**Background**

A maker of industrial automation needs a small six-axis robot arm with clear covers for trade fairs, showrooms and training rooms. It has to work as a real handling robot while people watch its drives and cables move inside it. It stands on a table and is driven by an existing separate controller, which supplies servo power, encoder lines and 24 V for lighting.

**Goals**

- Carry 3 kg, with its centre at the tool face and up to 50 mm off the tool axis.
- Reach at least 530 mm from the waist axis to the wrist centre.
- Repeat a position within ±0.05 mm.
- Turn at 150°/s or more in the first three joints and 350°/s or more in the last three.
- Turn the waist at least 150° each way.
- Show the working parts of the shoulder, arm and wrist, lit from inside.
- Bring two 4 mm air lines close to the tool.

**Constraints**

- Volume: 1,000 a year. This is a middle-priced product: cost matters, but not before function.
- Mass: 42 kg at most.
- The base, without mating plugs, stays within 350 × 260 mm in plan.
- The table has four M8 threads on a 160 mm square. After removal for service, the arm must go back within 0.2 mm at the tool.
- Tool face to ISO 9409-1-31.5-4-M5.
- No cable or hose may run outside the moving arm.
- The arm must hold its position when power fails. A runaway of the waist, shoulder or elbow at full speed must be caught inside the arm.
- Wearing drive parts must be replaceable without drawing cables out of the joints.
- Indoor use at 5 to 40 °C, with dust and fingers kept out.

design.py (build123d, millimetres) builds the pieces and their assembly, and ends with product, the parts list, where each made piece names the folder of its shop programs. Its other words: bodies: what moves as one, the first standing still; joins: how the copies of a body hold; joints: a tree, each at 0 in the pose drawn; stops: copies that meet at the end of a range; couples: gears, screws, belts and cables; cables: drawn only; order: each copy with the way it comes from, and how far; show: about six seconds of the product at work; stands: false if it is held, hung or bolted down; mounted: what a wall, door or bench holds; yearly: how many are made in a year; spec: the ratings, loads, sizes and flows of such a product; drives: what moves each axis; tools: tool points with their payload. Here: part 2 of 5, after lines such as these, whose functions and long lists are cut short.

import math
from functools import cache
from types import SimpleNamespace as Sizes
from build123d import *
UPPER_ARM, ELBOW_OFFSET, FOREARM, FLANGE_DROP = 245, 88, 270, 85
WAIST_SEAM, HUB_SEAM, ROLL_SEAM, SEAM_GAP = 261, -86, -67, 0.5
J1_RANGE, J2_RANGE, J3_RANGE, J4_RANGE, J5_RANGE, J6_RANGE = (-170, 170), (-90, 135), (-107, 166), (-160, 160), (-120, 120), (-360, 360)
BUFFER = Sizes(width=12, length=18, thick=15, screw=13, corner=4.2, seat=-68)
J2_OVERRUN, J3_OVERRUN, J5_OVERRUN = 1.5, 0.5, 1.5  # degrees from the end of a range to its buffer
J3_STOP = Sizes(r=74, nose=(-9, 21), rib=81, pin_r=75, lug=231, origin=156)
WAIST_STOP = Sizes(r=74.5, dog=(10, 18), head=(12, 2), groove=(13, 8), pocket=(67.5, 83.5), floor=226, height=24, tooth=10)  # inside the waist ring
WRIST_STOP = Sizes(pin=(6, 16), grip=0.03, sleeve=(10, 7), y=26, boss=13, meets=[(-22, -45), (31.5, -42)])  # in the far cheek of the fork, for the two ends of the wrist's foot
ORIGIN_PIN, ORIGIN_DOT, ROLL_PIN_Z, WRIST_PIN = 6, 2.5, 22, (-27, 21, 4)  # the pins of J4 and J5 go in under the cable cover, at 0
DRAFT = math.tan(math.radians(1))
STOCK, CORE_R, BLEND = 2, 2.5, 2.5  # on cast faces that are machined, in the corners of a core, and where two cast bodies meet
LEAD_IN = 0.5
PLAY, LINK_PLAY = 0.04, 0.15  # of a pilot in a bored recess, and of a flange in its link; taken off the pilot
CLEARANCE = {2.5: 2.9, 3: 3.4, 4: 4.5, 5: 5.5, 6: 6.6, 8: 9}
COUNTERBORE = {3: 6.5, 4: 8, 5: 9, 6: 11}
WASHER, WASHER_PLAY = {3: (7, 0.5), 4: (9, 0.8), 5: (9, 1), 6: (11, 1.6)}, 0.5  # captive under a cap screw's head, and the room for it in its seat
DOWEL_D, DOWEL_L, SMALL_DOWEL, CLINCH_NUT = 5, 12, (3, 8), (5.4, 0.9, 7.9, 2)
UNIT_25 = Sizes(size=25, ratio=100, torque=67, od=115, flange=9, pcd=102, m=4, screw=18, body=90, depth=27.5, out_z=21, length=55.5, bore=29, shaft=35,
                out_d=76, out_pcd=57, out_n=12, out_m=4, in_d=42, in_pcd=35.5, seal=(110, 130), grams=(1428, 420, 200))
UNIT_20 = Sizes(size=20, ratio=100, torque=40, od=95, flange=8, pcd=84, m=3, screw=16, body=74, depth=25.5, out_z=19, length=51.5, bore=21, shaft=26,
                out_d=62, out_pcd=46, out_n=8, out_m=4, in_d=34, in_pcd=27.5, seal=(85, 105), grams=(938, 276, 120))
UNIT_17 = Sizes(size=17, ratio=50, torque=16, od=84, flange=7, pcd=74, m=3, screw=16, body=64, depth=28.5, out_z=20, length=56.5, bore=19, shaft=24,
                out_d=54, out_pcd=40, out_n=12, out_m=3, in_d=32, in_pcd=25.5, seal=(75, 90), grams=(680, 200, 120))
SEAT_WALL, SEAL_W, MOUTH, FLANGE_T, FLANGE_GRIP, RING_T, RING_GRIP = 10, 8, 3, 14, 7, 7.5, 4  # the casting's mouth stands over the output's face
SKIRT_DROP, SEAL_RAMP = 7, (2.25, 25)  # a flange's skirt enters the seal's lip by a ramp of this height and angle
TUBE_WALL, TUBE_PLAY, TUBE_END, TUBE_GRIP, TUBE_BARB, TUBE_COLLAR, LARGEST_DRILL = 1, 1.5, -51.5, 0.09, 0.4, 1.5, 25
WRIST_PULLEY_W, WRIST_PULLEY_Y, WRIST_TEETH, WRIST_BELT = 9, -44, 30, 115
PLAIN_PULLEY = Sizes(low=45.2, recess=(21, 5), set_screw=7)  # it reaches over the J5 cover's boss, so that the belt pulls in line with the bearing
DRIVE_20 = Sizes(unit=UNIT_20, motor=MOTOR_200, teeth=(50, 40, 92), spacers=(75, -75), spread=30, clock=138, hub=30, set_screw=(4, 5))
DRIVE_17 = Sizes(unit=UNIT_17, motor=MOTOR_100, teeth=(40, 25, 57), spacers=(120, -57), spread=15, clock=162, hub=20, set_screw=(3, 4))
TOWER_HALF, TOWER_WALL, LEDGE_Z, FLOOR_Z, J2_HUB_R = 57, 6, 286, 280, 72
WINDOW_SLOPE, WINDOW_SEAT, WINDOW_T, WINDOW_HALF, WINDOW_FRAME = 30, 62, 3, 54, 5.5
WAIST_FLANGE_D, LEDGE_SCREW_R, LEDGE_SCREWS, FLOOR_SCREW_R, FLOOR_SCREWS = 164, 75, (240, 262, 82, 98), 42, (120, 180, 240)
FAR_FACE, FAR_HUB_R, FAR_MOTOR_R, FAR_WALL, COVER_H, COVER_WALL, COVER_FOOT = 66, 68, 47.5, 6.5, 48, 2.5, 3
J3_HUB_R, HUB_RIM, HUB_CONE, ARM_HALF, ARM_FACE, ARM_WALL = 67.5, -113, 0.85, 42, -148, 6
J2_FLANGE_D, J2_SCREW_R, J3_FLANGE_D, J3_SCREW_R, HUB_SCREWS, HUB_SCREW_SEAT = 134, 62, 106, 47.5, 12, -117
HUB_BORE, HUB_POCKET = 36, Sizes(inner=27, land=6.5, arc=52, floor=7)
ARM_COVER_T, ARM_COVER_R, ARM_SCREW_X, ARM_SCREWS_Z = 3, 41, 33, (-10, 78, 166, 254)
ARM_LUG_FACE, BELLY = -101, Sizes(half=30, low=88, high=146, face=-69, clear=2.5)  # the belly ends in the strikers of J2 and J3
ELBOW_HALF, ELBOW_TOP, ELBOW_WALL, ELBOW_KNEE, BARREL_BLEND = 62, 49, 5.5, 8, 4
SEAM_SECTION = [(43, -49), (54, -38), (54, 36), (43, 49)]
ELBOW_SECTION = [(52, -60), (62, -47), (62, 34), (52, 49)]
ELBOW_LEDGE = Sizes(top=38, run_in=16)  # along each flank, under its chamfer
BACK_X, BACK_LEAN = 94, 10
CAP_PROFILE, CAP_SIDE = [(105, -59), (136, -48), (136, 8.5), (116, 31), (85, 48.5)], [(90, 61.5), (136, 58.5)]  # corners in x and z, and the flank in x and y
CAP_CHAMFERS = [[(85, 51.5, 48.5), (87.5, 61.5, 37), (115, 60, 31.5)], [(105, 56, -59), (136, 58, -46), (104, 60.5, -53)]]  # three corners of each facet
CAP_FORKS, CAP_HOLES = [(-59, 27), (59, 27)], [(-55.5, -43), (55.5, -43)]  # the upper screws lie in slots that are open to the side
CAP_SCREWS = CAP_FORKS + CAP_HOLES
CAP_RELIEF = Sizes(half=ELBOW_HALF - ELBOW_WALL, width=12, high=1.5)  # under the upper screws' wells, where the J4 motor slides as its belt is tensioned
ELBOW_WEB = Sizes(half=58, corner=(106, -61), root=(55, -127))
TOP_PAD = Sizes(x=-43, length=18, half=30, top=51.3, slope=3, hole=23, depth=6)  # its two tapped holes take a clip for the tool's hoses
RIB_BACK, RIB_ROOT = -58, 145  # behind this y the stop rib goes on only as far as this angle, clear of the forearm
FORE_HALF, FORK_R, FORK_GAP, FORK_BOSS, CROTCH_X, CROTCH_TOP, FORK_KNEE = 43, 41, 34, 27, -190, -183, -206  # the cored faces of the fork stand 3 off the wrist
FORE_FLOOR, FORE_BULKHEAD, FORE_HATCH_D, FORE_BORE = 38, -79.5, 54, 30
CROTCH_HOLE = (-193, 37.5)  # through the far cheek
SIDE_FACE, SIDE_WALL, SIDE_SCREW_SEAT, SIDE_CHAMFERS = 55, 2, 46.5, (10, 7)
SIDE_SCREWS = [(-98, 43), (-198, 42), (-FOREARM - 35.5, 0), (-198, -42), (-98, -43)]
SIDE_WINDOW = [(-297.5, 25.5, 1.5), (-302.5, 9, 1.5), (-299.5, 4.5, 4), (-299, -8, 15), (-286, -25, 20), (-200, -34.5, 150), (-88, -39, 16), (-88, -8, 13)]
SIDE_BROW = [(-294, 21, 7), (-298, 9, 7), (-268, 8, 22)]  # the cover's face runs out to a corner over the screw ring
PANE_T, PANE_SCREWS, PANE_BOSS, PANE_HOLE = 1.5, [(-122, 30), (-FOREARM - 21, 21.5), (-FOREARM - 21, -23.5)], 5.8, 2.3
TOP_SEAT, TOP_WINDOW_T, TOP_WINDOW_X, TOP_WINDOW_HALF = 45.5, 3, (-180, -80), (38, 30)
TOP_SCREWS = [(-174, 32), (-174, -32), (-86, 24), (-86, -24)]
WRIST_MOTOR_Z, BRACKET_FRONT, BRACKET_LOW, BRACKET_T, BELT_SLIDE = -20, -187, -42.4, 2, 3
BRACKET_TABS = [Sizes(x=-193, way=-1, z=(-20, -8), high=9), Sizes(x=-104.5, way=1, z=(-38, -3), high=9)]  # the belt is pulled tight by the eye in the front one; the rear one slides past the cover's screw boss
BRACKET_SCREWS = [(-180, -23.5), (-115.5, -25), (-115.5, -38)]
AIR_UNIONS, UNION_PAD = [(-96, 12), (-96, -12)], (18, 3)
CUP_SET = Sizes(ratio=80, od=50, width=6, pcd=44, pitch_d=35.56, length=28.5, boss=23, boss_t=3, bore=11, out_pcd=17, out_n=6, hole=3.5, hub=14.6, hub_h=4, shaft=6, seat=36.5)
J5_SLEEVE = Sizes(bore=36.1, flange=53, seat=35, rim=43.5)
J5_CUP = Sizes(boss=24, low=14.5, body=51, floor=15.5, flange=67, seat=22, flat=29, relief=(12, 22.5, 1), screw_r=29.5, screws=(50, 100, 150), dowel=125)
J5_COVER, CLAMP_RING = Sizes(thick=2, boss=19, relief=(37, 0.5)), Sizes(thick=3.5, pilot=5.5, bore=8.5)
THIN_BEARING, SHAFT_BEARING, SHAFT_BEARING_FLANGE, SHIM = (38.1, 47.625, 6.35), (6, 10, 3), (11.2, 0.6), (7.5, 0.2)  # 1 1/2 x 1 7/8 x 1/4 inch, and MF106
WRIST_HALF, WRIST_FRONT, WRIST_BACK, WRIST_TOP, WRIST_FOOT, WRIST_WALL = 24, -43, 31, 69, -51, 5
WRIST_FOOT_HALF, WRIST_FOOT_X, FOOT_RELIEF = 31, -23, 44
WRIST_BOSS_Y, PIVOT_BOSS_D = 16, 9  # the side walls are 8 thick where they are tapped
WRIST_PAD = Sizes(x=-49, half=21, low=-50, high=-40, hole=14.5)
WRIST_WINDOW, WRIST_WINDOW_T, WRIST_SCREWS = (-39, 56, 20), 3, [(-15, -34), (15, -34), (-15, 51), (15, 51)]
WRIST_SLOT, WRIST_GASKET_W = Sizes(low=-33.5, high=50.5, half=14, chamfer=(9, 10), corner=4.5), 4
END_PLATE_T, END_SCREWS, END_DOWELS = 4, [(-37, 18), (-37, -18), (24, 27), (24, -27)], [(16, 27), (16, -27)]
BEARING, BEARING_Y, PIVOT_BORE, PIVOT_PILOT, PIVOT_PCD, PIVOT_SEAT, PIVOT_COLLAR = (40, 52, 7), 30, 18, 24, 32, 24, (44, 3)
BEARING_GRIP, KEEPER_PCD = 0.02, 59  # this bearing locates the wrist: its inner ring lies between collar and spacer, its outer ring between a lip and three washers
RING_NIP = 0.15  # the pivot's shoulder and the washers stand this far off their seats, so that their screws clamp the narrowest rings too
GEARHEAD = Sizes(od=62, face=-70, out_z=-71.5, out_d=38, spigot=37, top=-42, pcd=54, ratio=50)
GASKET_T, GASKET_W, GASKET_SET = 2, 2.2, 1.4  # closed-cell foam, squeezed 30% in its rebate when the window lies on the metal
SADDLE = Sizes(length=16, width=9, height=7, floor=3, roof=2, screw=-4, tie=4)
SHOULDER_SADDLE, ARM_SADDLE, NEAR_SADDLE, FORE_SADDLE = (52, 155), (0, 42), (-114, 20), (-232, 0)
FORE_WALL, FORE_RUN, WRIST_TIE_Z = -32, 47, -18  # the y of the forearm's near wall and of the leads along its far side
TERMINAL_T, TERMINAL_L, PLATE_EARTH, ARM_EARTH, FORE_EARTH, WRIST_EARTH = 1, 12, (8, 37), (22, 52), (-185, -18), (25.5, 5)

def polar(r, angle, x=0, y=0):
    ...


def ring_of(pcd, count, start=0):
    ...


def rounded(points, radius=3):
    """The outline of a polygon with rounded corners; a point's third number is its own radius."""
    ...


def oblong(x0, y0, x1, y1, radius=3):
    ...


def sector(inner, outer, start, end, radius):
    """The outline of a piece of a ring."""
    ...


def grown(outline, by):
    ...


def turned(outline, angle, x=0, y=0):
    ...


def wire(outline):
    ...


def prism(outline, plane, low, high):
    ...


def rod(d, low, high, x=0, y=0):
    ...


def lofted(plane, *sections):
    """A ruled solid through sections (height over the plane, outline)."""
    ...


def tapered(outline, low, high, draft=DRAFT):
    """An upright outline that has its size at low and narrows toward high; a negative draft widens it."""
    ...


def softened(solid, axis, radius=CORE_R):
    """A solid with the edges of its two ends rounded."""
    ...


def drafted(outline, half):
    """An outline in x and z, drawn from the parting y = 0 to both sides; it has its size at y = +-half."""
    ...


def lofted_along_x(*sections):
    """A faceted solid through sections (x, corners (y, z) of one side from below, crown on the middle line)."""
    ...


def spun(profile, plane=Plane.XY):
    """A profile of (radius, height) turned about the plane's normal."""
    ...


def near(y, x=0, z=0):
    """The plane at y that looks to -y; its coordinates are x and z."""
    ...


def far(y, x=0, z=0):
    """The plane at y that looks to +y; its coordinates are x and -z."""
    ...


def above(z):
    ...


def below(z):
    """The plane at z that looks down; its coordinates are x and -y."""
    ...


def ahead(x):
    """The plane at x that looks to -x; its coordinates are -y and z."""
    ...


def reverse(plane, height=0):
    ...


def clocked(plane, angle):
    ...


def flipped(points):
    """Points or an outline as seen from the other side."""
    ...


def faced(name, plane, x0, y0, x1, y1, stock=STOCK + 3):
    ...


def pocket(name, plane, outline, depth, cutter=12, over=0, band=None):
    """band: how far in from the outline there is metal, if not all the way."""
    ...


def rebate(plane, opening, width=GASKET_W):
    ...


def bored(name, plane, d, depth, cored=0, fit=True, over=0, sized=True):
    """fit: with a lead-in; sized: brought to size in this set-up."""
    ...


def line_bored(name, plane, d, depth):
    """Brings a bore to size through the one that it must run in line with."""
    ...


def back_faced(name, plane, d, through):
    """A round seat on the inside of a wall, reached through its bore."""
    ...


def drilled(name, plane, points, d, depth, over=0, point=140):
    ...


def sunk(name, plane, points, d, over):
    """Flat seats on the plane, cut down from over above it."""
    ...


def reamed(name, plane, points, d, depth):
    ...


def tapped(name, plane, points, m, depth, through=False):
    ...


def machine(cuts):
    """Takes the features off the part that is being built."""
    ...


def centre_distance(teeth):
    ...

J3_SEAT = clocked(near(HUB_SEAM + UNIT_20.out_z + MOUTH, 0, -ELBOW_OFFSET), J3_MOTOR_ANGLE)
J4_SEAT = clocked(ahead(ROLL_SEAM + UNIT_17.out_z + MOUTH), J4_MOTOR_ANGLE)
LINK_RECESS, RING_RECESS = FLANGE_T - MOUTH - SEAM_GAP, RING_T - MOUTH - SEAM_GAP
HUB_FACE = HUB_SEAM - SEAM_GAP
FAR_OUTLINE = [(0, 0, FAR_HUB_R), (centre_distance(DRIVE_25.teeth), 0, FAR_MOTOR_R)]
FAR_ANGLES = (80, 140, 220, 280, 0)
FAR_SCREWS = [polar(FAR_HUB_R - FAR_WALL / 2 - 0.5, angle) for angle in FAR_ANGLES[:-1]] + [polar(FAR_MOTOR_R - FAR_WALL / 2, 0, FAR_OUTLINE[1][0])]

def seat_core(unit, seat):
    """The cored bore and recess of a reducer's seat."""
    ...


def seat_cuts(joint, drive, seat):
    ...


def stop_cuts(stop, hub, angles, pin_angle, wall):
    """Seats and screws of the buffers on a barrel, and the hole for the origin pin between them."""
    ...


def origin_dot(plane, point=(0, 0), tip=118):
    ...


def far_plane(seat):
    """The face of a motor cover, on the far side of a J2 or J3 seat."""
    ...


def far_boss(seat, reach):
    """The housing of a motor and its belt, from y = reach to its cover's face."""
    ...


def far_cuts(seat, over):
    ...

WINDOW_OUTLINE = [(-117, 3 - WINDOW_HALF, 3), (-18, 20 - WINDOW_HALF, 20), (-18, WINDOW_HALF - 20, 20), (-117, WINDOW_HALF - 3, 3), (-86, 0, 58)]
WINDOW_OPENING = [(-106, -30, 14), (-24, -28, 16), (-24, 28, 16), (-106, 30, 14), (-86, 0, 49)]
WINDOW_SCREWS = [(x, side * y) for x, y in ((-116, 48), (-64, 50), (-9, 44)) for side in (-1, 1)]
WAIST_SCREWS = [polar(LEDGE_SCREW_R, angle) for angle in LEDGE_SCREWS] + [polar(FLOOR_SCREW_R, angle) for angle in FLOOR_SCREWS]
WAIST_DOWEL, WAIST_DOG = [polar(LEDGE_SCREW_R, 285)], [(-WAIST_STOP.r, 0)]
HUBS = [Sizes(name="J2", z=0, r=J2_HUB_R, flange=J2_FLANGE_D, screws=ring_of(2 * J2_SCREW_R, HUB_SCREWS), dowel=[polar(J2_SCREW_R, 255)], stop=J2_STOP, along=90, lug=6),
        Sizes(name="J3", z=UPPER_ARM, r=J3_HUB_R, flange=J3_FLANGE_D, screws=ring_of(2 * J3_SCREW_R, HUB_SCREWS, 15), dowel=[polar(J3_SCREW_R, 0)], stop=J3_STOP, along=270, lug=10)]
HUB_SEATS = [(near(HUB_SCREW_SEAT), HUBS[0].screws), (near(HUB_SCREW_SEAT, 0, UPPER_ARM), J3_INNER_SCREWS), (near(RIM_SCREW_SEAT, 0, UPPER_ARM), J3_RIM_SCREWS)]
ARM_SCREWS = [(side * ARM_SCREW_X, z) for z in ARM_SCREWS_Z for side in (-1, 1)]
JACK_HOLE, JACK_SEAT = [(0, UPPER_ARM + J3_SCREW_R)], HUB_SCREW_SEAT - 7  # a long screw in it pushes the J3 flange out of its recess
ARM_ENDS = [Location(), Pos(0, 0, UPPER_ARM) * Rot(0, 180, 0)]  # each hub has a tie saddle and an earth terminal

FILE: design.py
ARM_SADDLE_SEATS = [Plane(end * clocked(near(HUB_SCREW_SEAT - STOCK, *ARM_SADDLE), 90).location) for end in ARM_ENDS]
ARM_EARTH_SEATS = [Plane(end * clocked(near(HUB_SCREW_SEAT, *ARM_EARTH), -90).location) for end in ARM_ENDS]


def arm_channel():
    """The cable channel at its mouth, scalloped round the cover's screws."""
    inside, boss, blend = ARM_HALF - ARM_WALL + 0.5, 5.5, 6
    right = [(ARM_SCREW_X, ARM_SCREWS_Z[0], -boss), (inside - blend, ARM_SCREWS_Z[0] + 14, blend)]
    for z in ARM_SCREWS_Z[1:3]:
        right += [(inside - blend, z - 13, blend), (ARM_SCREW_X, z, -boss), (inside - blend, z + 13, blend)]
    right += [(inside - blend, ARM_SCREWS_Z[3] - 14, blend), (ARM_SCREW_X, ARM_SCREWS_Z[3], -boss)]
    return [(0, -9, 26.5), *right, (0, UPPER_ARM + 8, 26.5), *[(-x, z, r) for x, z, r in right[::-1]]]


def belly_outline():
    """The belly on the inner face, with stock on the nose at each end."""
    low, high = ([polar(r, hub.along + flank + math.copysign(1.5, flank), 0, hub.z) for r in (hub.r + 1, hub.r + 16) for flank in hub.stop.nose] for hub in HUBS)
    return rounded([low[1], low[0], (BELLY.half, BELLY.low + 6), (BELLY.half, BELLY.high), high[3], high[1], high[0], high[2], (-BELLY.half, BELLY.high), (-BELLY.half, BELLY.low + 6)], 2)


@cache
def upper_arm_outside():
    parting, beam = -HUB_FACE - STOCK, [(0, 0, ARM_HALF), (0, UPPER_ARM, ARM_HALF)]
    with BuildPart() as body:
        add(lofted(near(0), (parting, grown(beam, 1.2)), (STOCK - ARM_FACE, beam)))
        for hub in HUBS:
            crown = -HUB_RIM + (hub.r - 36) * HUB_CONE
            add(spun([(0, parting), (hub.r + 0.3, parting), (hub.r - 0.3, -HUB_RIM), (36, crown), (0, crown)], near(0, 0, hub.z)))
            fillet([edge for edge in body.edges(Select.NEW) if edge.center().Y < -parting - 1], BLEND)
        for hub in HUBS:  # lugs for the origin pins
            lug = turned([(hub.stop.pin_r, 0, hub.lug), (0.65 * hub.stop.pin_r, 0, hub.lug + 12)], hub.stop.lug, 0, hub.z)
            add(lofted(near(0), (parting, grown(lug, 0.5)), (-ARM_LUG_FACE, lug)))
        add(lofted(near(0), (-BELLY.face - STOCK, belly_outline()), (parting, grown(belly_outline(), 0.5))))
    return body.part


@cache
def upper_arm_room():
    floor, pad = -HUB_FACE + ARM_WALL + 3, -HUB_SCREW_SEAT + STOCK
    with BuildPart() as room:
        add(softened(lofted(near(0), (floor, grown(arm_channel(), -1.5)), (5 - ARM_FACE, arm_channel())), Axis.Y))
        hollow = oblong(ARM_WALL + 1 - BELLY.half, BELLY.low + 10, BELLY.half - ARM_WALL - 1, BELLY.high, 6)
        add(softened(lofted(near(0), (-BELLY.face - 6, grown(hollow, 1)), (-HUB_FACE - STOCK - 0.5, hollow)), Axis.Y))
        for hub in HUBS:
            add(spun([(0, floor - 1), (hub.r + 2, floor - 1), (hub.r - 2, pad), (0, pad)], near(0, 0, hub.z)), mode=Mode.SUBTRACT)
        for hub in HUBS:
            recess = -HUB_FACE + LINK_RECESS - STOCK
            face, mouth, r = near(0, 0, hub.z), -HUB_FACE - STOCK - 0.5, hub.flange / 2 - STOCK
            add(spun([(0, mouth), (r, mouth), (r - 0.5, recess), (HUB_BORE / 2, recess), (HUB_BORE / 2 + 1, recess + 10), (HUB_BORE / 2 + 6, pad + 1), (0, pad + 1)], face))
            for side in (0, 180):  # pockets under the flange keep the hub's walls even
                outline = sector(HUB_POCKET.inner, math.hypot(*hub.screws[0]) - HUB_POCKET.land, side - HUB_POCKET.arc, side + HUB_POCKET.arc, 5)
                add(softened(lofted(face, (mouth + 1, outline), (pad - HUB_POCKET.floor, grown(outline, -1))), Axis.Y))
    return room.part


def upper_arm_cuts():
    tall = BELLY.face - HUB_FACE + 0.5
    cuts = [faced("Belly", far(BELLY.face), -BELLY.half - 8, J3_HUB_R - UPPER_ARM - 6, BELLY.half + 8, 8 - J2_HUB_R, STOCK + 1)]
    for hub in HUBS:
        face, recess, (right, left) = far(HUB_FACE, 0, hub.z), far(HUB_FACE - LINK_RECESS, 0, hub.z), hub.stop.nose
        cuts += [pocket(f"{hub.name} striker", face, flipped(sector(hub.r - 8, hub.stop.rib + 9, hub.along + left, hub.along + right + 360, 6.5)), 0, 12, over=tall),
                 bored(f"{hub.name} hub face", face, 2 * (hub.r + BELLY.clear), 0, fit=False, over=tall),
                 bored(f"Recess for the {hub.name} flange", face, hub.flange, LINK_RECESS, HUB_BORE),
                 drilled(f"{hub.name} hub screws", recess, flipped(hub.screws), CLEARANCE[5], 26),
                 reamed(f"{hub.name} dowel", recess, flipped(hub.dowel), DOWEL_D, 7),
                 reamed(f"{hub.name} origin pin hole", face, flipped([polar(hub.stop.pin_r, hub.stop.lug)]), ORIGIN_PIN, HUB_FACE - ARM_LUG_FACE + 1.5)]
    return cuts + [drilled("Jacking hole", far(HUB_FACE - LINK_RECESS), flipped(JACK_HOLE), CLEARANCE[5], 19),
                   faced("Cover face", near(ARM_FACE), -ARM_HALF - 2, -ARM_HALF - 2, ARM_HALF + 2, UPPER_ARM + ARM_HALF + 2),
                   *[sunk("Hub screw pockets", seat, points, WASHER[5][0] + WASHER_PLAY, seat.origin.Y - ARM_FACE + 1) for seat, points in HUB_SEATS],
                   sunk("Jacking hole", near(JACK_SEAT), JACK_HOLE, COUNTERBORE[5], 25),
                   tapped("Jacking hole", near(JACK_SEAT), JACK_HOLE, 5, 8, through=True),
                   *[pocket("Earth terminal seat", seat, oblong(-21, -7.5, 7.5, 7.5, 7), 0, 12, over=STOCK + 0.5) for seat in ARM_EARTH_SEATS],
                   *[tapped("Earth screw", seat, [(0, 0)], 4, 8) for seat in ARM_EARTH_SEATS],
                   *[tapped("Saddle screw", seat, [(SADDLE.screw, 0)], 3, 6) for seat in ARM_SADDLE_SEATS],
                   rebate(near(ARM_FACE), arm_channel()),
                   tapped("Cover screws", near(ARM_FACE), ARM_SCREWS, 3, 8)]


def make_upper_arm():
    with BuildPart() as arm:
        add(upper_arm_outside())
        add(upper_arm_room(), mode=Mode.SUBTRACT)
        machine(upper_arm_cuts())
    return arm.part


# ======== Elbow

BACK = Plane((BACK_X, 0, 0), (0, 1, 0), (math.cos(math.radians(BACK_LEAN)), 0, math.sin(math.radians(BACK_LEAN))))
BACK_OPENING = rounded([(-46, -46), (46, -46), (56, -37), (56, 31), (46, 42), (-46, 42), (-56, 31), (-56, -37)], 6)
J3_HUB = near(0, 0, -ELBOW_OFFSET)
J3_RIB = (J3_OVERRUN - J3_RANGE[0] + J3_STOP.nose[1], 360 - J3_RANGE[1] - J3_OVERRUN + J3_STOP.nose[0])
ROLL_CROWN = ELBOW_TOP + 0.8
BARREL_RECESS = [drilled("Recess behind the rib", Plane(J3_HUB.from_local_coords((*polar(J3_HUB_R + 1, 169), 51)), z_dir=J3_HUB.from_local_coords((*polar(1, 169), 0)) - J3_HUB.origin), [(0, 0)], 10, 2, over=1, point=118)]


def top_pad():
    """The low pad behind the roll seam; its sides slope and its edges are round."""
    pad = TOP_PAD
    def section(sunk, lift=0):
        top, half = pad.top - sunk, pad.length / 2 - sunk
        return grown(rounded([(pad.x - half - 4.5, top - 4), (pad.x + half + 4.5, top - 4), (pad.x + half, top, 4), (pad.x - half, top, 4)], 0.5), lift)
    rows = [(pad.half - 1, section(0)), (pad.half + 0.5, section(0.5)), (pad.half + pad.slope + 0.5, section(pad.slope))]
    return lofted(Plane.XZ, *[(-y, outline) for y, outline in rows[::-1]], (0, section(0, pad.half * DRAFT)), *rows)


@cache
def elbow_outside():
    widest, web, flank_top = J3_HUB_R + 1.5, ELBOW_WEB, ELBOW_SECTION[2][1]
    back = [BACK.from_local_coords((0, v, STOCK)) for v in (-80, 80)]
    with BuildPart() as body:
        add(lofted_along_x((ROLL_SEAM - 6, SEAM_SECTION, 0.8), (ELBOW_KNEE, ELBOW_SECTION, 0.95), (130, ELBOW_SECTION, 0.95)))
        ledge = [(ELBOW_KNEE + 0.5, flank_top - 4), (125, flank_top - 4), (125, ELBOW_LEDGE.top), (ELBOW_KNEE + ELBOW_LEDGE.run_in, ELBOW_LEDGE.top, 20), (ELBOW_KNEE + 0.5, flank_top - 0.5)]
        add(drafted(rounded(ledge, 1), ELBOW_HALF))
        add(drafted(rounded([(ROLL_SEAM - STOCK, back[0].Z), (back[0].X, back[0].Z), (back[1].X, back[1].Z), (ROLL_SEAM - STOCK, back[1].Z)]), ELBOW_HALF + 1), mode=Mode.INTERSECT)
        add(spun([(0, -ELBOW_HALF + 3), (FAR_HUB_R + 0.5, -ELBOW_HALF + 3), (widest + 0.6, 0), (J3_HUB_R, STOCK - HUB_SEAM), (0, STOCK - HUB_SEAM)], J3_HUB))
        fillet([edge for edge in body.edges(Select.NEW) if (edge @ 0.5).Y < -1], BARREL_BLEND)
        add(far_boss(J3_SEAT, 8 - ELBOW_HALF))
        add(top_pad())
        add(drafted(rounded([web.root, web.corner, (web.corner[0] - 3, -45), (20, -45)]), web.half))
        rib, root = (sector(J3_HUB_R - 6, J3_STOP.rib, J3_RIB[0], end, 2) for end in (J3_RIB[1], RIB_ROOT))  # the rib carries a buffer at each end
        add([lofted(J3_HUB, (-RIB_BACK, grown(rib, 0.5)), (BUFFER.thick - BUFFER.seat, rib)), lofted(J3_HUB, (35, grown(root, 1)), (0.3 - RIB_BACK, grown(root, 0.55)))])
    return body.part


@cache
def elbow_room():
    def inside(section):
        return [(y - ELBOW_WALL + 1.5 * (k in (0, 3)), z - math.copysign(ELBOW_WALL if k in (0, 3) else 2, z)) for k, (y, z) in enumerate(section)]
    seat_back = J4_SEAT.origin.X + SEAT_WALL + STOCK
    with BuildPart() as room:
        add(lofted_along_x((ROLL_SEAM - 6, inside(SEAM_SECTION), 0), (ELBOW_KNEE, inside(ELBOW_SECTION), 0), (130, inside(ELBOW_SECTION), 0)))
        add(prism([(0, 0, 200)], BACK, -200, -ELBOW_WALL - 3), mode=Mode.INTERSECT)
        floor = J3_SEAT.origin.Y + SEAT_WALL + STOCK - FAR_FACE
        add([prism(grown(FAR_OUTLINE, -FAR_WALL), far_plane(J3_SEAT), floor + ELBOW_WALL, 8), prism([(0, 0, FAR_HUB_R - FAR_WALL - 1)], far_plane(J3_SEAT), floor, 0)])
        add(prism(oblong(-ELBOW_HALF + 4, -ELBOW_TOP, ELBOW_HALF - 4, 70), ahead(seat_back), 0, 60), mode=Mode.SUBTRACT)
        add(prism([(0, 0, UNIT_20.od / 2 + 8)], J3_SEAT, -SEAT_WALL - STOCK, 5), mode=Mode.SUBTRACT)
        add([seat_core(UNIT_20, J3_SEAT), seat_core(UNIT_17, J4_SEAT)])
        add(prism(BACK_OPENING, BACK, -14, 10))
    return room.part

def elbow_cuts():
    reach = J3_HUB_R + 2
    return [*far_cuts(J3_SEAT, STOCK + 1),
            faced("J3 barrel", near(HUB_SEAM, 0, -ELBOW_OFFSET), -reach, -reach, reach, reach),
            *seat_cuts("J3", DRIVE_20, J3_SEAT),
            *stop_cuts(J3_STOP, J3_HUB, J3_RIB, J3_STOP.lug + 90 - J3_STOP.origin, 7),
            pocket("Gate", ahead(ROLL_SEAM - STOCK), oblong(-26, 33, 26, 58, 11), 0, 20, over=J3_STOP.rib + ROLL_SEAM + 3),
            pocket("Roll seam", ahead(ROLL_SEAM), oblong(RIB_BACK + 0.5, -56, -RIB_BACK - 0.5, 56, 11), 0, 20, over=STOCK + 2, band=36),
            *seat_cuts("J4", DRIVE_17, J4_SEAT),
            reamed("Origin pins, which lie against the forearm's far face", ahead(ROLL_SEAM), [(-FORE_HALF - ORIGIN_PIN / 2, side * ROLL_PIN_Z) for side in (-1, 1)], ORIGIN_PIN, 10),
            tapped("Holes in the pad", above(TOP_PAD.top + 0.2), [(TOP_PAD.x, side * TOP_PAD.hole) for side in (-1, 1)], 3, TOP_PAD.depth),
            origin_dot(above(ROLL_CROWN), (ROLL_SEAM + 4, 0), 140),
            faced("Cap face", BACK, -ELBOW_HALF - 8, -75, ELBOW_HALF + 8, 56),
            tapped("Cap screws", BACK, CAP_SCREWS, 3, 6)]


def make_elbow():
    with BuildPart() as elbow:
        add(elbow_outside())
        add(elbow_room(), mode=Mode.SUBTRACT)
        machine(elbow_cuts() + BARREL_RECESS)
    return elbow.part


# ======== Forearm

FORE_END = ROLL_SEAM - SEAM_GAP
WRIST_MOTOR_X = -FOREARM + math.sqrt(centre_distance((WRIST_TEETH, WRIST_TEETH, WRIST_BELT)) ** 2 - WRIST_MOTOR_Z ** 2)
WRIST_BELT_ANGLE = math.degrees(math.atan2(WRIST_MOTOR_Z, WRIST_MOTOR_X + FOREARM))
J5_SCREWS = [polar(CUP_SET.pcd / 2, WRIST_BELT_ANGLE + 90 * group + step) for group in range(4) for step in (-17, 0, 17)]
KEEPER_SEAT, KEEPERS = far(BEARING_Y + BEARING[2] - RING_NIP, -FOREARM), ring_of(KEEPER_PCD, 3, 30)
FORE_SADDLE_SEAT, NEAR_SADDLE_SEAT = far(FORE_FLOOR, *FORE_SADDLE), clocked(far(FORE_WALL, *NEAR_SADDLE), 180)
FORE_EARTH_SEAT = clocked(far(FORE_FLOOR, *FORE_EARTH), 90)
ROLL_SCREWS = ring_of(UNIT_17.out_pcd, UNIT_17.out_n)
RING_SCREWS, RING_DOWEL = ROLL_SCREWS[::4], [(30, 0)]  # three screws keep the J4 flange on its reducer, and the other nine pass through the forearm too
FORE_SCREWS = [point for point in ROLL_SCREWS if point not in RING_SCREWS]
BELT_POCKET = [(-FOREARM, 0, 30), (-88, -29, 8), (-88, 29, 8)]
TOP_WINDOW = rounded([(TOP_WINDOW_X[0], -TOP_WINDOW_HALF[0]), (TOP_WINDOW_X[1], -TOP_WINDOW_HALF[1]), (TOP_WINDOW_X[1], TOP_WINDOW_HALF[1]), (TOP_WINDOW_X[0], TOP_WINDOW_HALF[0])], 5)
TOP_OPENING = rounded([(-175, -29), (-86, -22), (-86, 22), (-175, 29)], 13)


def on_fork(x, z, pitch):
    """Where a point of the wrist lies on the forearm when J5 stands at pitch."""
    return turned([(x, z, 0)], pitch - 90, -FOREARM)[0][:2]


WRIST_STOPS = [on_fork(x + side * WRIST_STOP.sleeve[0] / 2, z, limit + side * J5_OVERRUN) for (x, z), limit, side in zip(WRIST_STOP.meets, J5_RANGE, (-1, 1))]


def forearm_side(end, radius=1):
    lip, root = ELBOW_TOP - 2, ELBOW_TOP
    return [(-FOREARM, 0, FORK_R), (FORK_KNEE, 20 - lip, 20), (end - radius, radius - root, radius), (end - radius, root - radius, radius), (FORK_KNEE, lip - 20, 20)]


@cache
def forearm_outside():
    return drafted(forearm_side(FORE_END + STOCK), FORE_HALF + STOCK)


@cache
def forearm_room():
    crotch = rounded([(-340, -60), (CROTCH_TOP + 5, -60), (CROTCH_X, -34, 12), (CROTCH_X, 34, 12), (CROTCH_TOP + 5, 60), (-340, 60)])
    cavity = rounded([(CROTCH_X + 6, -36), (-174, -42), (-110, -42), (-102, -37), (FORE_BULKHEAD - STOCK, -37), (FORE_BULKHEAD - STOCK, 37), (CROTCH_X + 6, 37)], 4)
    with BuildPart() as room:
        add(softened(prism(crotch, near(0), -FORK_GAP, FORK_GAP), Axis.Y))
        for side in (-1, 1):  # bosses of the wrist's bearings
            add(prism([(-FOREARM, 0, FORK_R - 0.5)], near(side * (FORK_BOSS + 4)), -4, 4), mode=Mode.SUBTRACT)
        add(softened(prism(cavity, near(0), -FORE_HALF - 8, -FORE_WALL), Axis.Y))
        add(prism(grown(BELT_POCKET, -STOCK), near(0), FORE_FLOOR + STOCK, FORE_HALF + 8))
        add(softened(prism(grown(BELT_POCKET, -0.5), near(0), -FORE_HALF - 8, -FORE_FLOOR), Axis.Y))
        add([prism([(*point, WRIST_STOP.boss / 2)], near(0), -FORE_HALF - STOCK, -FORK_GAP - 1) for point in WRIST_STOPS], mode=Mode.SUBTRACT)
        add([prism(oblong(CROTCH_X - 2, FORE_EARTH[1] - 7, FORE_EARTH[0] + 5.5, FORE_EARTH[1] + 15), near(0), -FORE_FLOOR - STOCK, -FORK_GAP - 1),
             prism([(*FORE_EARTH, 4.8)], near(0), -FORK_GAP - 2, 7 - FORK_GAP)], mode=Mode.SUBTRACT)  # pad and boss of the earth terminal
        add(prism(oblong(WRIST_MOTOR_X - 24, -41.8, WRIST_MOTOR_X + 22.5, 12, 4), near(0), 0, FORE_HALF + 8))
        add(prism([(-FOREARM, 0, THIN_BEARING[0] / 2 - STOCK)], near(0), 0, FORE_HALF + 8))
        add(prism([(-FOREARM, 0, BEARING[1] / 2 - 4.5)], near(0), -FORE_HALF - 8, 0))
        add(prism([(0, 0, FORE_HATCH_D / 2)], ahead(CROTCH_X), -10, 5))
        add(prism([(0, 0, FORE_BORE / 2 - STOCK)], ahead(FORE_END), -8, 16))
        add(prism(grown(TOP_OPENING, -STOCK), Plane.XY, 30, 56))
    return room.part


def forearm_cuts():
    back, floor = reverse(ahead(FORE_END)), near(-FORE_FLOOR)
    area = (-FOREARM - FORK_R - 3, -ELBOW_TOP - 3, FORE_END + 5, ELBOW_TOP + 3)
    recess, (pin_x, pin_z, pin) = back.offset(-RING_RECESS), WRIST_PIN
    sleeve, sleeve_seat, cheek = THIN_BEARING[0], near(-J5_SLEEVE.seat, -FOREARM), J5_SLEEVE.seat - FORK_BOSS
    return [faced("Near cover face", near(-FORE_HALF), *area),
            pocket("Belt pocket", near(-FORE_HALF), BELT_POCKET, FORE_HALF - FORE_FLOOR),
            pocket("Bracket seat", near(-FORE_HALF), oblong(BRACKET_FRONT - 3, -43.8, BRACKET_TABS[1].x + BELT_SLIDE, -10, 4.2), FORE_HALF - FORE_FLOOR, 8),
            bored("J5 sleeve seat", near(-FORE_FLOOR, -FOREARM), J5_SLEEVE.flange + 0.5, FORE_FLOOR - J5_SLEEVE.seat, sleeve - 2 * STOCK, fit=False),
            bored("J5 sleeve bore", sleeve_seat, sleeve, cheek + 1, sleeve - 2 * STOCK, sized=False),
            tapped("J5 reducer screws", sleeve_seat, J5_SCREWS, 3, cheek, through=True),
            tapped("Bracket screws", floor, BRACKET_SCREWS, 4, 6, through=True),
            tapped("Saddle screw", reverse(NEAR_SADDLE_SEAT, -FORE_FLOOR - FORE_WALL), [(SADDLE.screw, 0)], 3, FORE_FLOOR + FORE_WALL, through=True),
            tapped("Near cover screws", near(-FORE_HALF), SIDE_SCREWS, 4, 8),
            faced("Far cover face", far(FORE_HALF), *area),
            bored("Bearing seat N7", far(FORE_FLOOR, -FOREARM), BEARING[1] - BEARING_GRIP, FORE_FLOOR - BEARING_Y, BEARING[1] - 9),
            bored("Bearing lip", far(BEARING_Y, -FOREARM), BEARING[1] - 4, 4, BEARING[1] - 9, fit=False),
            line_bored("J5 sleeve bore H7", far(-FORK_BOSS, -FOREARM), sleeve, cheek + 1),
            sunk("Bearing screw seats", KEEPER_SEAT, KEEPERS, WASHER[4][0] + WASHER_PLAY, FORE_HALF - KEEPER_SEAT.origin.Y),
            tapped("Bearing screws", KEEPER_SEAT, KEEPERS, 4, KEEPER_SEAT.origin.Y - FORK_BOSS, through=True),
            tapped("Far cover screws", far(FORE_HALF), SIDE_SCREWS, 4, 8),
            tapped("Saddle screw", FORE_SADDLE_SEAT, [(SADDLE.screw, 0)], 3, 6),
            reamed("Stop pins", far(FORE_HALF), flipped(WRIST_STOPS), WRIST_STOP.pin[0], FORE_HALF - FORK_GAP + 1.5),
            reamed("Origin pin hole", far(FORE_HALF, -FOREARM), flipped([(pin_x, pin_z)]), pin, FORE_HALF - FORK_BOSS + 1.5),
            drilled("Hole at the crotch", far(FORE_HALF), flipped([CROTCH_HOLE]), 3, FORE_HALF - FORK_GAP + 1.5),
            pocket("Earth terminal seat", FORE_EARTH_SEAT, oblong(-17, -8, 9, 8, 4.5), 0, 8, over=STOCK + 0.5),
            tapped("Earth screw", FORE_EARTH_SEAT, [(0, 0)], 4, 6.5),
            faced("Roll seam", back, -FORE_HALF - 4, -ELBOW_TOP - 3, FORE_HALF + 4, ELBOW_TOP + 3),
            bored("Recess for the J4 flange", back, UNIT_17.seal[0], RING_RECESS, FORE_BORE - 2 * STOCK),
            bored("Cable way", recess, FORE_BORE, 12, FORE_BORE - 2 * STOCK, fit=False),
            back_faced("Screw seat", back.offset(FORE_BULKHEAD - FORE_END), UNIT_17.out_pcd + 8, FORE_BORE),
            drilled("J4 screws", recess, FORE_SCREWS, CLEARANCE[3], 10),
            reamed("J4 dowel", recess, RING_DOWEL, SMALL_DOWEL[0], SMALL_DOWEL[1] / 2 + 0.5),
            origin_dot(above(ROLL_CROWN), (ROLL_SEAM - 4, 0), 140),
            origin_dot(above(FORK_R), (-FOREARM, 4 - FORE_HALF), 140),
            pocket("Window seat", above(TOP_SEAT), grown(TOP_WINDOW, 0.4), 0, 10, over=5, band=22),
            pocket("Window opening", above(TOP_SEAT), TOP_OPENING, 9.5, 10, band=STOCK),
            rebate(above(TOP_SEAT), TOP_OPENING),
            tapped("Window screws", above(TOP_SEAT), TOP_SCREWS, 3, 8.5, through=True)]


def make_forearm():
    with BuildPart() as forearm:
        add(forearm_outside())
        add(forearm_room(), mode=Mode.SUBTRACT)
        machine(forearm_cuts())
    return forearm.part


# ======== Wrist

WRIST_SLOT_SIDE = [(WRIST_SLOT.half - WRIST_SLOT.chamfer[0], WRIST_SLOT.low), (WRIST_SLOT.half, WRIST_SLOT.low + WRIST_SLOT.chamfer[1]),
                   (WRIST_SLOT.half, WRIST_SLOT.high - WRIST_SLOT.chamfer[1]), (WRIST_SLOT.half - WRIST_SLOT.chamfer[0], WRIST_SLOT.high)]
WRIST_OPENING = rounded(WRIST_SLOT_SIDE + [(-x, z) for x, z in WRIST_SLOT_SIDE[::-1]], WRIST_SLOT.corner)
CUP_SCREWS = [polar(J5_CUP.screw_r, side * angle) for side in (-1, 1) for angle in J5_CUP.screws]
CUP_DOWELS = [polar(J5_CUP.screw_r, side * J5_CUP.dowel) for side in (-1, 1)]  # they carry the torque of J5: 390 N each at its peak
PIVOT_SCREWS = ring_of(PIVOT_PCD, 4, 45)
WRIST_EARTH_SEAT = clocked(Plane(ahead(WRIST_EARTH[0]).location * Pos(0, WRIST_EARTH[1])), 90)
WRIST_EARTH_CUTS = [tapped("Earth screw", reverse(WRIST_EARTH_SEAT, WRIST_EARTH[0] - WRIST_BACK - 0.5), [(0, 0)], 4, WRIST_BACK + 0.5 - WRIST_EARTH[0], through=True)]


def wrist_side(front, low):
    return rounded([(front, low, 8), (WRIST_BACK, low, 8), (WRIST_BACK, WRIST_TOP - 4, 10), (-5, WRIST_TOP + 0.5, 60), (front, WRIST_TOP - 6, 12)])


@cache
def wrist_outside():
    low, pad = WRIST_FOOT - STOCK, WRIST_PAD
    with BuildPart() as body:
        add(softened(drafted(wrist_side(WRIST_FRONT - 1.5, low - 10), WRIST_HALF), Axis.Y, 4.5))
        add(drafted(oblong(-60, low, 60, 100), WRIST_FOOT_HALF + 1), mode=Mode.INTERSECT)
        foot = [(WRIST_FOOT_X + 2, low + 1.3, 1), (WRIST_BACK - 0.5, low + 1.3, 1), (WRIST_BACK - 0.5, -35, 1), (0, 0, STOCK - FOOT_RELIEF), (WRIST_FOOT_X + 2, -39, 1)]
        add(drafted(foot, WRIST_FOOT_HALF + STOCK))
        add(drafted([(0, 0, PIVOT_COLLAR[0] / 2 + 1)], WRIST_HALF + STOCK))  # stock on the pivot's seat, and a pad for the riser
        add(drafted(oblong(pad.x, pad.low, WRIST_FRONT + 4, pad.high, 1), pad.half - 1))
    return body.part


@cache
def wrist_room():
    inside = WRIST_HALF - WRIST_WALL
    with BuildPart() as room:
        add(softened(prism(grown(wrist_side(WRIST_FRONT, WRIST_FOOT + 4), -WRIST_WALL + 0.5), near(0), -inside, inside), Axis.Y, 2))
        add(prism([(x, 0, J5_CUP.flange / 2 + 0.5) for x in (0, WRIST_FRONT)], near(-WRIST_BOSS_Y), 0, WRIST_WALL), mode=Mode.SUBTRACT)  # pad for the J5 cup's screws
        add([prism([(*point, PIVOT_BOSS_D / 2)], far(WRIST_BOSS_Y), 0, WRIST_WALL) for point in PIVOT_SCREWS], mode=Mode.SUBTRACT)
        add(prism(oblong(-18, -7, 7, 7), WRIST_EARTH_SEAT, -3, STOCK), mode=Mode.SUBTRACT)  # pad of the earth terminal
        add(prism(oblong(WRIST_FRONT - 5, WRIST_FOOT, -31, -38), near(0), -25, 25), mode=Mode.SUBTRACT)
        add(prism(oblong(-26, -inside - 0.3, 25, inside + 0.3, 6), Plane.XY, WRIST_FOOT - 8, WRIST_FOOT + 12))
        add(prism(grown(WRIST_OPENING, -1.5), ahead(WRIST_FRONT), -8, 6))
    return room.part


def wrist_cuts():
    front, cup_seat, cup_wall, pivot_wall = ahead(WRIST_FRONT), near(-J5_CUP.seat), J5_CUP.seat - WRIST_BOSS_Y, PIVOT_SEAT - WRIST_BOSS_Y
    (low, high, half), (pin_x, pin_z, pin) = WRIST_WINDOW, WRIST_PIN
    foot = oblong(WRIST_FOOT_X - 8, WRIST_FOOT - 8, WRIST_BACK + 8, -26, 6.5)
    return [faced("Foot", below(WRIST_FOOT), WRIST_FRONT - 4, -WRIST_FOOT_HALF - 4, WRIST_BACK + 6, WRIST_FOOT_HALF + 4, STOCK + 1.5),
            tapped("End plate screws", below(WRIST_FOOT), END_SCREWS, 3, 9),
            reamed("End plate dowels", below(WRIST_FOOT), END_DOWELS, SMALL_DOWEL[0], SMALL_DOWEL[1] - END_PLATE_T + 0.5),
            bored("Room for the gearhead", below(WRIST_FOOT), GEARHEAD.spigot + 3, 10, GEARHEAD.spigot, fit=False),
            pocket("Side of the foot", far(WRIST_FOOT_HALF), flipped(foot), 0, over=STOCK + 0.5),
            bored("Pivot seat, and room for the fork", far(PIVOT_SEAT), 2 * FOOT_RELIEF, 0, fit=False, over=WRIST_FOOT_HALF - WRIST_HALF + STOCK + 0.5),
            bored("Pivot bore", far(PIVOT_SEAT), PIVOT_PILOT, pivot_wall + 1, sized=False),
            tapped("Pivot screws", far(PIVOT_SEAT), PIVOT_SCREWS, 3, pivot_wall, through=True),
            reamed("Origin pin hole", far(PIVOT_SEAT), [(-pin_z, -pin_x)], pin, WRIST_WALL + 1.5),
            pocket("Side of the foot", near(-WRIST_FOOT_HALF), foot, 0, over=STOCK + 0.5),
            bored("Room for the fork", near(-WRIST_HALF), 2 * FOOT_RELIEF, 0, fit=False, over=WRIST_FOOT_HALF - WRIST_HALF + STOCK + 0.5),
            bored("Seat of the J5 cup", near(-WRIST_HALF), J5_CUP.flange + 0.5, WRIST_HALF - J5_CUP.seat, fit=False),
            bored("Bore for the J5 cup H7", cup_seat, J5_CUP.body, cup_wall + 1),
            line_bored("Pivot bore H7", near(WRIST_BOSS_Y), PIVOT_PILOT, pivot_wall + 1),
            tapped("J5 cup screws", cup_seat, CUP_SCREWS, 3, cup_wall, through=True),
            reamed("J5 cup dowels", cup_seat, CUP_DOWELS, SMALL_DOWEL[0], cup_wall + 1),
            pocket("Window seat", front, oblong(-WRIST_HALF - 6, low - 0.5, WRIST_HALF + 6, WRIST_TOP + 4, 6.5), 0, 12, over=3),
            pocket("Window opening", front, WRIST_OPENING, 6, 8, band=1.5),
            rebate(front, WRIST_OPENING, WRIST_GASKET_W),
            pocket("Earth terminal seat", WRIST_EARTH_SEAT, oblong(-21, -9.5, 10, 9.5, 8.5), 0, 16, over=STOCK + 0.5),
            tapped("Window screws", front, WRIST_SCREWS, 3, WRIST_WALL - 0.5, through=True),
            drilled("Origin holes", ahead(WRIST_PAD.x), [(side * WRIST_PAD.hole, (WRIST_PAD.low + WRIST_PAD.high) / 2) for side in (-1, 1)], 3, 4, over=1)]


def make_wrist():
    with BuildPart() as wrist:
        add(wrist_outside())
        add(wrist_room(), mode=Mode.SUBTRACT)
        machine(wrist_cuts() + WRIST_EARTH_CUTS)
    return wrist.part


# ======== Covers and windows

def flat(outline, thickness, points=(), d=CLEARANCE[3]):
    """A flat plate on z = 0 with holes."""
    with BuildPart() as plate:
        with BuildSketch():
            add(Face(wire(outline)))
            if points:
                with Locations(*points):
                    Circle(d / 2, mode=Mode.SUBTRACT)
        extrude(amount=thickness)
    return plate.part


def gasket(opening, width=GASKET_W):
    with BuildPart() as ring:
        with BuildSketch():
            add(Face(wire(grown(opening, width))))
            add(Face(wire(opening)), mode=Mode.SUBTRACT)
        extrude(amount=GASKET_T)
    return ring.part


ARM_WINDOW = [(0, -1, ARM_COVER_R), (0, UPPER_ARM - 1, ARM_COVER_R)]
WRIST_PANE = oblong(-WRIST_WINDOW[2], WRIST_WINDOW[0], WRIST_WINDOW[2], WRIST_WINDOW[1], 5)


def make_shoulder_window():
    return flat(WINDOW_OUTLINE, WINDOW_T, WINDOW_SCREWS)


def make_shoulder_gasket():
    return gasket(WINDOW_OPENING)


def make_arm_window():
    return flat(ARM_WINDOW, ARM_COVER_T, ARM_SCREWS, CLEARANCE[3] + 0.4)  # wide holes let the long pane grow when it warms


def make_arm_gasket():
    return gasket(arm_channel())


def make_forearm_window():
    return flat(TOP_WINDOW, TOP_WINDOW_T, TOP_SCREWS)


def make_forearm_gasket():
    return gasket(TOP_OPENING)


def make_belt_window():
    """It covers the whole face of the belt cover."""
    nose, *others = side_face(*SIDE_CHAMFERS, SIDE_FACE - FORE_HALF)
    return flat(grown([nose, *others, nose, *SIDE_BROW[:2]], -0.5), PANE_T, PANE_SCREWS)


def make_wrist_window():
    return flat(WRIST_PANE, WRIST_WINDOW_T, WRIST_SCREWS)


def make_wrist_gasket():
    return gasket(WRIST_OPENING, WRIST_GASKET_W)


def moulding(skin, room, openings):
    """A moulded shell that stands on z = 0: its skin, less the room in it and what is sunk in from outside."""
    with BuildPart() as shell:
        add(skin)
        if room:
            add(room, mode=Mode.SUBTRACT)
        add(openings, mode=Mode.SUBTRACT)
    return shell.part


def screw_wells(points, angles, height, wall=0):
    """Wells, open to the side at each angle, that lead a screw down a cover's wall to its seat; with wall, what stands behind them."""
    r, low = COUNTERBORE[3] / 2 + 0.8 * wall, -2 if wall else COVER_FOOT
    return [tapered([(*point, r), (*polar(12, angle, *point), r + 0.5)], low, height, -DRAFT) for point, angle in zip(points, angles)]


def screw_holes(points, m, seat):
    return [rod(CLEARANCE[m], 0, seat + 0.5, *point) for point in points]


def motor_cover_body(wall):
    with BuildPart() as body:
        add(lofted(Plane.XY, (-bool(wall), grown(FAR_OUTLINE, 0.5 - wall)), (COVER_H - wall, grown(FAR_OUTLINE, -1 - wall))))
        fillet(body.faces().sort_by(Axis.Z)[-1].edges(), 10 - wall)
        add(screw_wells(FAR_SCREWS, FAR_ANGLES, COVER_H + 1, wall), mode=Mode.SUBTRACT)
    return body.part


def motor_cover_form():
    return motor_cover_body(0), motor_cover_body(COVER_WALL), screw_holes(FAR_SCREWS, 3, COVER_FOOT)


def make_motor_cover():
    return moulding(*motor_cover_form())


def cap_facets():
    """The planes of the elbow cap's faces, looking outward, in the elbow's coordinates."""
    triples = [[(a[0], 0, a[1]), (a[0], 1, a[1]), (b[0], 0, b[1])] for a, b in zip(CAP_PROFILE, CAP_PROFILE[1:])]
    for one_side in ([(*CAP_SIDE[0], 0), (*CAP_SIDE[1], 0), (*CAP_SIDE[0], 1)], *CAP_CHAMFERS):
        triples += [one_side, [(x, -y, z) for x, y, z in one_side]]
    normals = [(Vector(b) - Vector(a)).cross(Vector(c) - Vector(a)) for a, b, c in triples]
    return [Plane(a, z_dir=normal * math.copysign(1, normal.dot(Vector(a) - BACK.origin))) for (a, *_), normal in zip(triples, normals)]


def cap_body(wall):
    """The faceted rear cap, or the room in it, standing on the elbow's back."""
    with BuildPart() as body:
        add(block(160, 160, -bool(wall), 70))
        for facet in cap_facets():
            split(bisect_by=Plane(BACK.location.inverse() * facet.offset(-wall).location), keep=Keep.BOTTOM)
        add(screw_wells(CAP_SCREWS, [0 if x > 0 else 180 for x, _ in CAP_SCREWS], 60, wall), mode=Mode.SUBTRACT)
    return body.part


def elbow_cap_form():
    forks = [prism([(x, y, CLEARANCE[3] / 2), (1.2 * x, y, CLEARANCE[3] / 2)], Plane.XY, 0, COVER_FOOT + 0.5) for x, y in CAP_FORKS]
    relief = block(2 * CAP_RELIEF.half, CAP_RELIEF.width, -1, CAP_RELIEF.high, 0, CAP_FORKS[0][1])
    return cap_body(0), assembled([cap_body(COVER_WALL), relief]), forks + screw_holes(CAP_HOLES, 3, COVER_FOOT)


def make_elbow_cap():
    return moulding(*elbow_cap_form())


def side_face(top, bottom, height, wall=0):
    """A forearm cover's outline at a height, set in from the forearm's upper and lower edge; x and y are the forearm's x and z."""
    rear = FORE_END - wall - 1 - 1.5 * DRAFT * height
    return [(-FOREARM, 0, FORK_R - (top + bottom) / 2), (FORK_KNEE, bottom - 27, 20), (rear, bottom - 48, 1), (rear, 48 - top, 1), (FORK_KNEE, 27 - top, 20)]


def side_cover_body(wall, brow=False):
    """A forearm cover, or the room in it, on z = 0."""
    face, seat, (top, bottom) = SIDE_FACE - FORE_HALF - wall, SIDE_SCREW_SEAT - FORE_HALF, SIDE_CHAMFERS
    rows = [(-wall, wall, wall), (4 - wall / 2, wall + 0.2, wall + 0.2), (face, top + wall / 2, bottom + wall / 2)]
    with BuildPart() as body:
        add(lofted(Plane.XY, *[(z, side_face(upper, lower, z, wall)) for z, upper, lower in rows]))
        if brow:
            add(tapered(grown(SIDE_BROW, -wall), face, 1 - wall, -4 * DRAFT))
        add([tapered([(*point, COUNTERBORE[4] / 2 + 0.9 * wall)], -3 if wall else seat, 14, -DRAFT) for point in SIDE_SCREWS], mode=Mode.SUBTRACT)
    return body.part


def belt_cover_form():
    face = SIDE_FACE - FORE_HALF
    bosses = [tapered([(*point, PANE_BOSS / 2)], 3.5, face + 2, -DRAFT) for point in PANE_SCREWS]
    window = tapered(grown(rounded(SIDE_WINDOW), -0.1), face - SIDE_WALL - 5, face + 1, -DRAFT) - bosses[1]
    return (side_cover_body(0, True), side_cover_body(SIDE_WALL, True) - bosses,
            [window, *screw_holes(SIDE_SCREWS, 4, SIDE_SCREW_SEAT - FORE_HALF), *[tapered([(*point, PANE_HOLE / 2)], 3.5, face + 1, -DRAFT / 2) for point in PANE_SCREWS]])


def make_belt_cover():
    return moulding(*belt_cover_form())


def cable_cover_form():
    face = SIDE_FACE - FORE_HALF
    pads = [tapered([(*point, UNION_PAD[0] / 2)], face - UNION_PAD[1], face, -0.5) for point in AIR_UNIONS]
    holes = screw_holes(SIDE_SCREWS, 4, SIDE_SCREW_SEAT - FORE_HALF) + [rod(FITTING_HOLE, face - UNION_PAD[1], face + 1, *point) for point in AIR_UNIONS]
    return side_cover_body(0).mirror(Plane.XZ), (side_cover_body(SIDE_WALL) - pads).mirror(Plane.XZ), [hole.mirror(Plane.XZ) for hole in holes]


def make_cable_cover():
    return moulding(*cable_cover_form())


# ======== Turned pieces: (diameter, from z, to z) steps outside and inside

def stepped(steps, lead=LEAD_IN, inside=False):
    """The line (radius, z) along a row of steps, with a chamfer on every outside corner."""
    line, way = [], 1 if inside else -1
    for k, (d, low, high) in enumerate(steps):
        for z, toward, beside in ((low, 1, k - 1), (high, -1, k + 1)):
            proud = not 0 <= beside < len(steps) or way * (steps[beside][0] - d) > 2 * lead
            line += [(d / 2 + way * lead, z), (d / 2, z + toward * lead)][::toward] if proud else [(d / 2, z)]
    return line

def turned_profile(shape):
    inner = stepped(shape.inside, shape.lead, True) if shape.inside else [(0, shape.outside[0][1]), (0, shape.outside[-1][2])]
    outer = stepped(shape.outside, shape.lead)
    if hasattr(shape, "ramp"):
        (height, angle), (d, low, _) = shape.ramp, shape.outside[0]
        outer[:2] = [(d / 2 - height, low), (d / 2, low + height / math.tan(math.radians(angle)))]
    if shape.inside and hasattr(shape, "parted"):  # the bore has no chamfer at the end, low (-1) or high (1), that is cut off the bar
        (_, z), (r, _), *rest = inner[::-shape.parted]
        inner = [(r, z), *rest][::-shape.parted]
    return outer, inner


def turned_piece(shape, cuts=()):
    outer, inner = turned_profile(shape)
    with BuildPart() as piece:
        with BuildSketch(Plane.XZ):
            Polygon(*outer, *inner[::-1], align=None)
        revolve(axis=Axis.Z)
        machine(cuts)
    return piece.part


def flange_shape(unit, d=None):
    """An output flange in its reducer's coordinates, with the seal's hardened and ground track; J4's is a ring with a hub."""
    face, low, top = unit.out_z, unit.out_z - SKIRT_DROP, unit.out_z + FLANGE_T
    outside = [(unit.seal[0], low, face + MOUTH + SEAM_GAP), (d - LINK_PLAY, face + MOUTH + SEAM_GAP, top)] if d else \
        [(unit.seal[0] - PLAY, low, face + RING_T), (FORE_BORE - 2, face + RING_T, top)]
    inside = [(unit.body + 3, low, face - 0.8), (unit.out_d + PLAY, face - 0.8, face), (unit.shaft + 1.5, face, face + 1.6), (unit.bore + 1.5, face + 1.6, face + 4), (unit.bore, face + 4, top)]
    return Sizes(outside=outside, inside=inside, lead=0.3, ramp=SEAL_RAMP)


def flange_cuts(unit, screws=(), m=5, dowel=(), inner_screws=(), dog=()):
    top, ring, circle = above(unit.out_z + FLANGE_T), above(unit.out_z + RING_T), ring_of(unit.out_pcd, unit.out_n)
    if not screws:
        return [sunk("Output screw seats", above(unit.out_z + RING_GRIP), RING_SCREWS, COUNTERBORE[unit.out_m], RING_T - RING_GRIP),
                drilled("Output screws", ring, circle, CLEARANCE[unit.out_m], RING_T + 0.5), reamed("Dowel", ring, RING_DOWEL, SMALL_DOWEL[0], SMALL_DOWEL[1] / 2)]
    return [sunk("Output screw seats", above(unit.out_z + FLANGE_GRIP), circle, COUNTERBORE[unit.out_m], FLANGE_T - FLANGE_GRIP),
            drilled("Output screws", above(unit.out_z + FLANGE_GRIP), circle, CLEARANCE[unit.out_m], FLANGE_GRIP + 0.5),
            *[tapped("Link screws", top, points, m, wall, through=True) for points, wall in ((screws, LINK_RECESS), (inner_screws, FLANGE_T + 0.8)) if points],
            *[cut for point in dog for cut in (reamed("Dog", top, [point], WAIST_STOP.dog[0], LINK_RECESS + 1),
                                               sunk("Seat of the dog's head", top.offset(-WAIST_STOP.head[1]), [point], WAIST_STOP.head[0] + 0.5, WAIST_STOP.head[1]))],
            reamed("Dowel", top, dowel, DOWEL_D, 6)]


FLANGES = {"J1": (flange_shape(UNIT_25, WAIST_FLANGE_D), flange_cuts(UNIT_25, WAIST_SCREWS[:len(LEDGE_SCREWS)], 6, WAIST_DOWEL, WAIST_SCREWS[len(LEDGE_SCREWS):], WAIST_DOG)),
           "J2": (flange_shape(UNIT_25, J2_FLANGE_D), flange_cuts(UNIT_25, HUBS[0].screws, 5, HUBS[0].dowel)),
           "J3": (flange_shape(UNIT_20, J3_FLANGE_D), flange_cuts(UNIT_20, HUBS[1].screws, 5, HUBS[1].dowel)),
           "J4": (flange_shape(UNIT_17), flange_cuts(UNIT_17))}


def make_j1_flange():
    return turned_piece(*FLANGES["J1"])


def make_j2_flange():
    return turned_piece(*FLANGES["J2"])


def make_j3_flange():
    return turned_piece(*FLANGES["J3"])


def make_j4_flange():
    return turned_piece(*FLANGES["J4"])


def tube_shape(unit):
    """A tube that keeps the harness off the spinning input shaft; it is pressed into its flange until its barb springs out behind."""
    d, top, barb = unit.bore - TUBE_PLAY, unit.out_z + FLANGE_T, (unit.out_z + 1.6, unit.out_z + 3.9)
    return Sizes(outside=[(d, TUBE_END, barb[0]), (unit.bore + TUBE_BARB, *barb), (unit.bore + TUBE_GRIP, barb[1], top), (unit.bore + 3, top, top + TUBE_COLLAR)],
                 inside=[(min(d - 2 * TUBE_WALL, LARGEST_DRILL), TUBE_END, top + TUBE_COLLAR)], lead=0.3)


def make_cable_tube_25():
    return turned_piece(tube_shape(UNIT_25))


def make_cable_tube_20():
    return turned_piece(tube_shape(UNIT_20))


def make_cable_tube_17():
    return turned_piece(tube_shape(UNIT_17))


PIVOT_L = BEARING_Y + BEARING[2] - PIVOT_SEAT
PIVOT_TOP, PIVOT_SPIGOT = PIVOT_L + PIVOT_COLLAR[1], 0.5 - WRIST_WALL
PIVOT_SHAPE = Sizes(outside=[(PIVOT_PILOT - PLAY, PIVOT_SPIGOT, RING_NIP), (BEARING[0] + BEARING_GRIP / 2, RING_NIP, PIVOT_L), (PIVOT_COLLAR[0], PIVOT_L, PIVOT_TOP)],
                    inside=[(PIVOT_BORE, PIVOT_SPIGOT, PIVOT_TOP)], lead=LEAD_IN)
PIVOT_CUTS = [drilled("Screws", above(PIVOT_TOP), PIVOT_SCREWS, CLEARANCE[3], PIVOT_TOP + 0.5)]
PIVOT_SPACER_SHAPE = Sizes(outside=[(PIVOT_COLLAR[0], 0, BEARING_Y - PIVOT_SEAT)], inside=[(BEARING[0] + PLAY, 0, BEARING_Y - PIVOT_SEAT)], lead=0.3)

LINER_SHAPE = Sizes(outside=[(PIVOT_BORE + TUBE_GRIP, PIVOT_SPIGOT, PIVOT_TOP), (PIVOT_BORE + 4, PIVOT_TOP, PIVOT_TOP + TUBE_COLLAR)],
                    inside=[(PIVOT_BORE - 2 * TUBE_WALL, PIVOT_SPIGOT, PIVOT_TOP + TUBE_COLLAR)], lead=0.3)


def make_wrist_pivot():
    return turned_piece(PIVOT_SHAPE, PIVOT_CUTS)


def make_pivot_spacer():
    return turned_piece(PIVOT_SPACER_SHAPE)


def make_pivot_liner():
    """It keeps the wrist's leads off the steel."""
    return turned_piece(LINER_SHAPE)


# Along J5: the cup in the wrist, the flexspline's boss, the clamp ring, the shaft's collar, the wave generator, a shim and the cover
SPLINE_TOP = CUP_SET.seat + CUP_SET.width
GENERATOR_TOP, GENERATOR_SCREW, J5_COVER_FACE = SPLINE_TOP + CUP_SET.hub_h, SPLINE_TOP + CUP_SET.hub_h / 2, SPLINE_TOP + J5_COVER.thick
FLEX_FACE, FLEX_SCREWS = GENERATOR_TOP - CUP_SET.length, ring_of(CUP_SET.out_pcd, CUP_SET.out_n)
CLAMP_FACE = FLEX_FACE + CUP_SET.boss_t
CLAMP_TOP, J5_SHAFT_END = CLAMP_FACE + CLAMP_RING.thick, PLAIN_PULLEY.low + WRIST_PULLEY_W
INNER_BEARING, OUTER_BEARING = CLAMP_TOP + SHAFT_BEARING_FLANGE[1], GENERATOR_TOP + SHIM[1]  # their flanged faces, between which the shaft is held
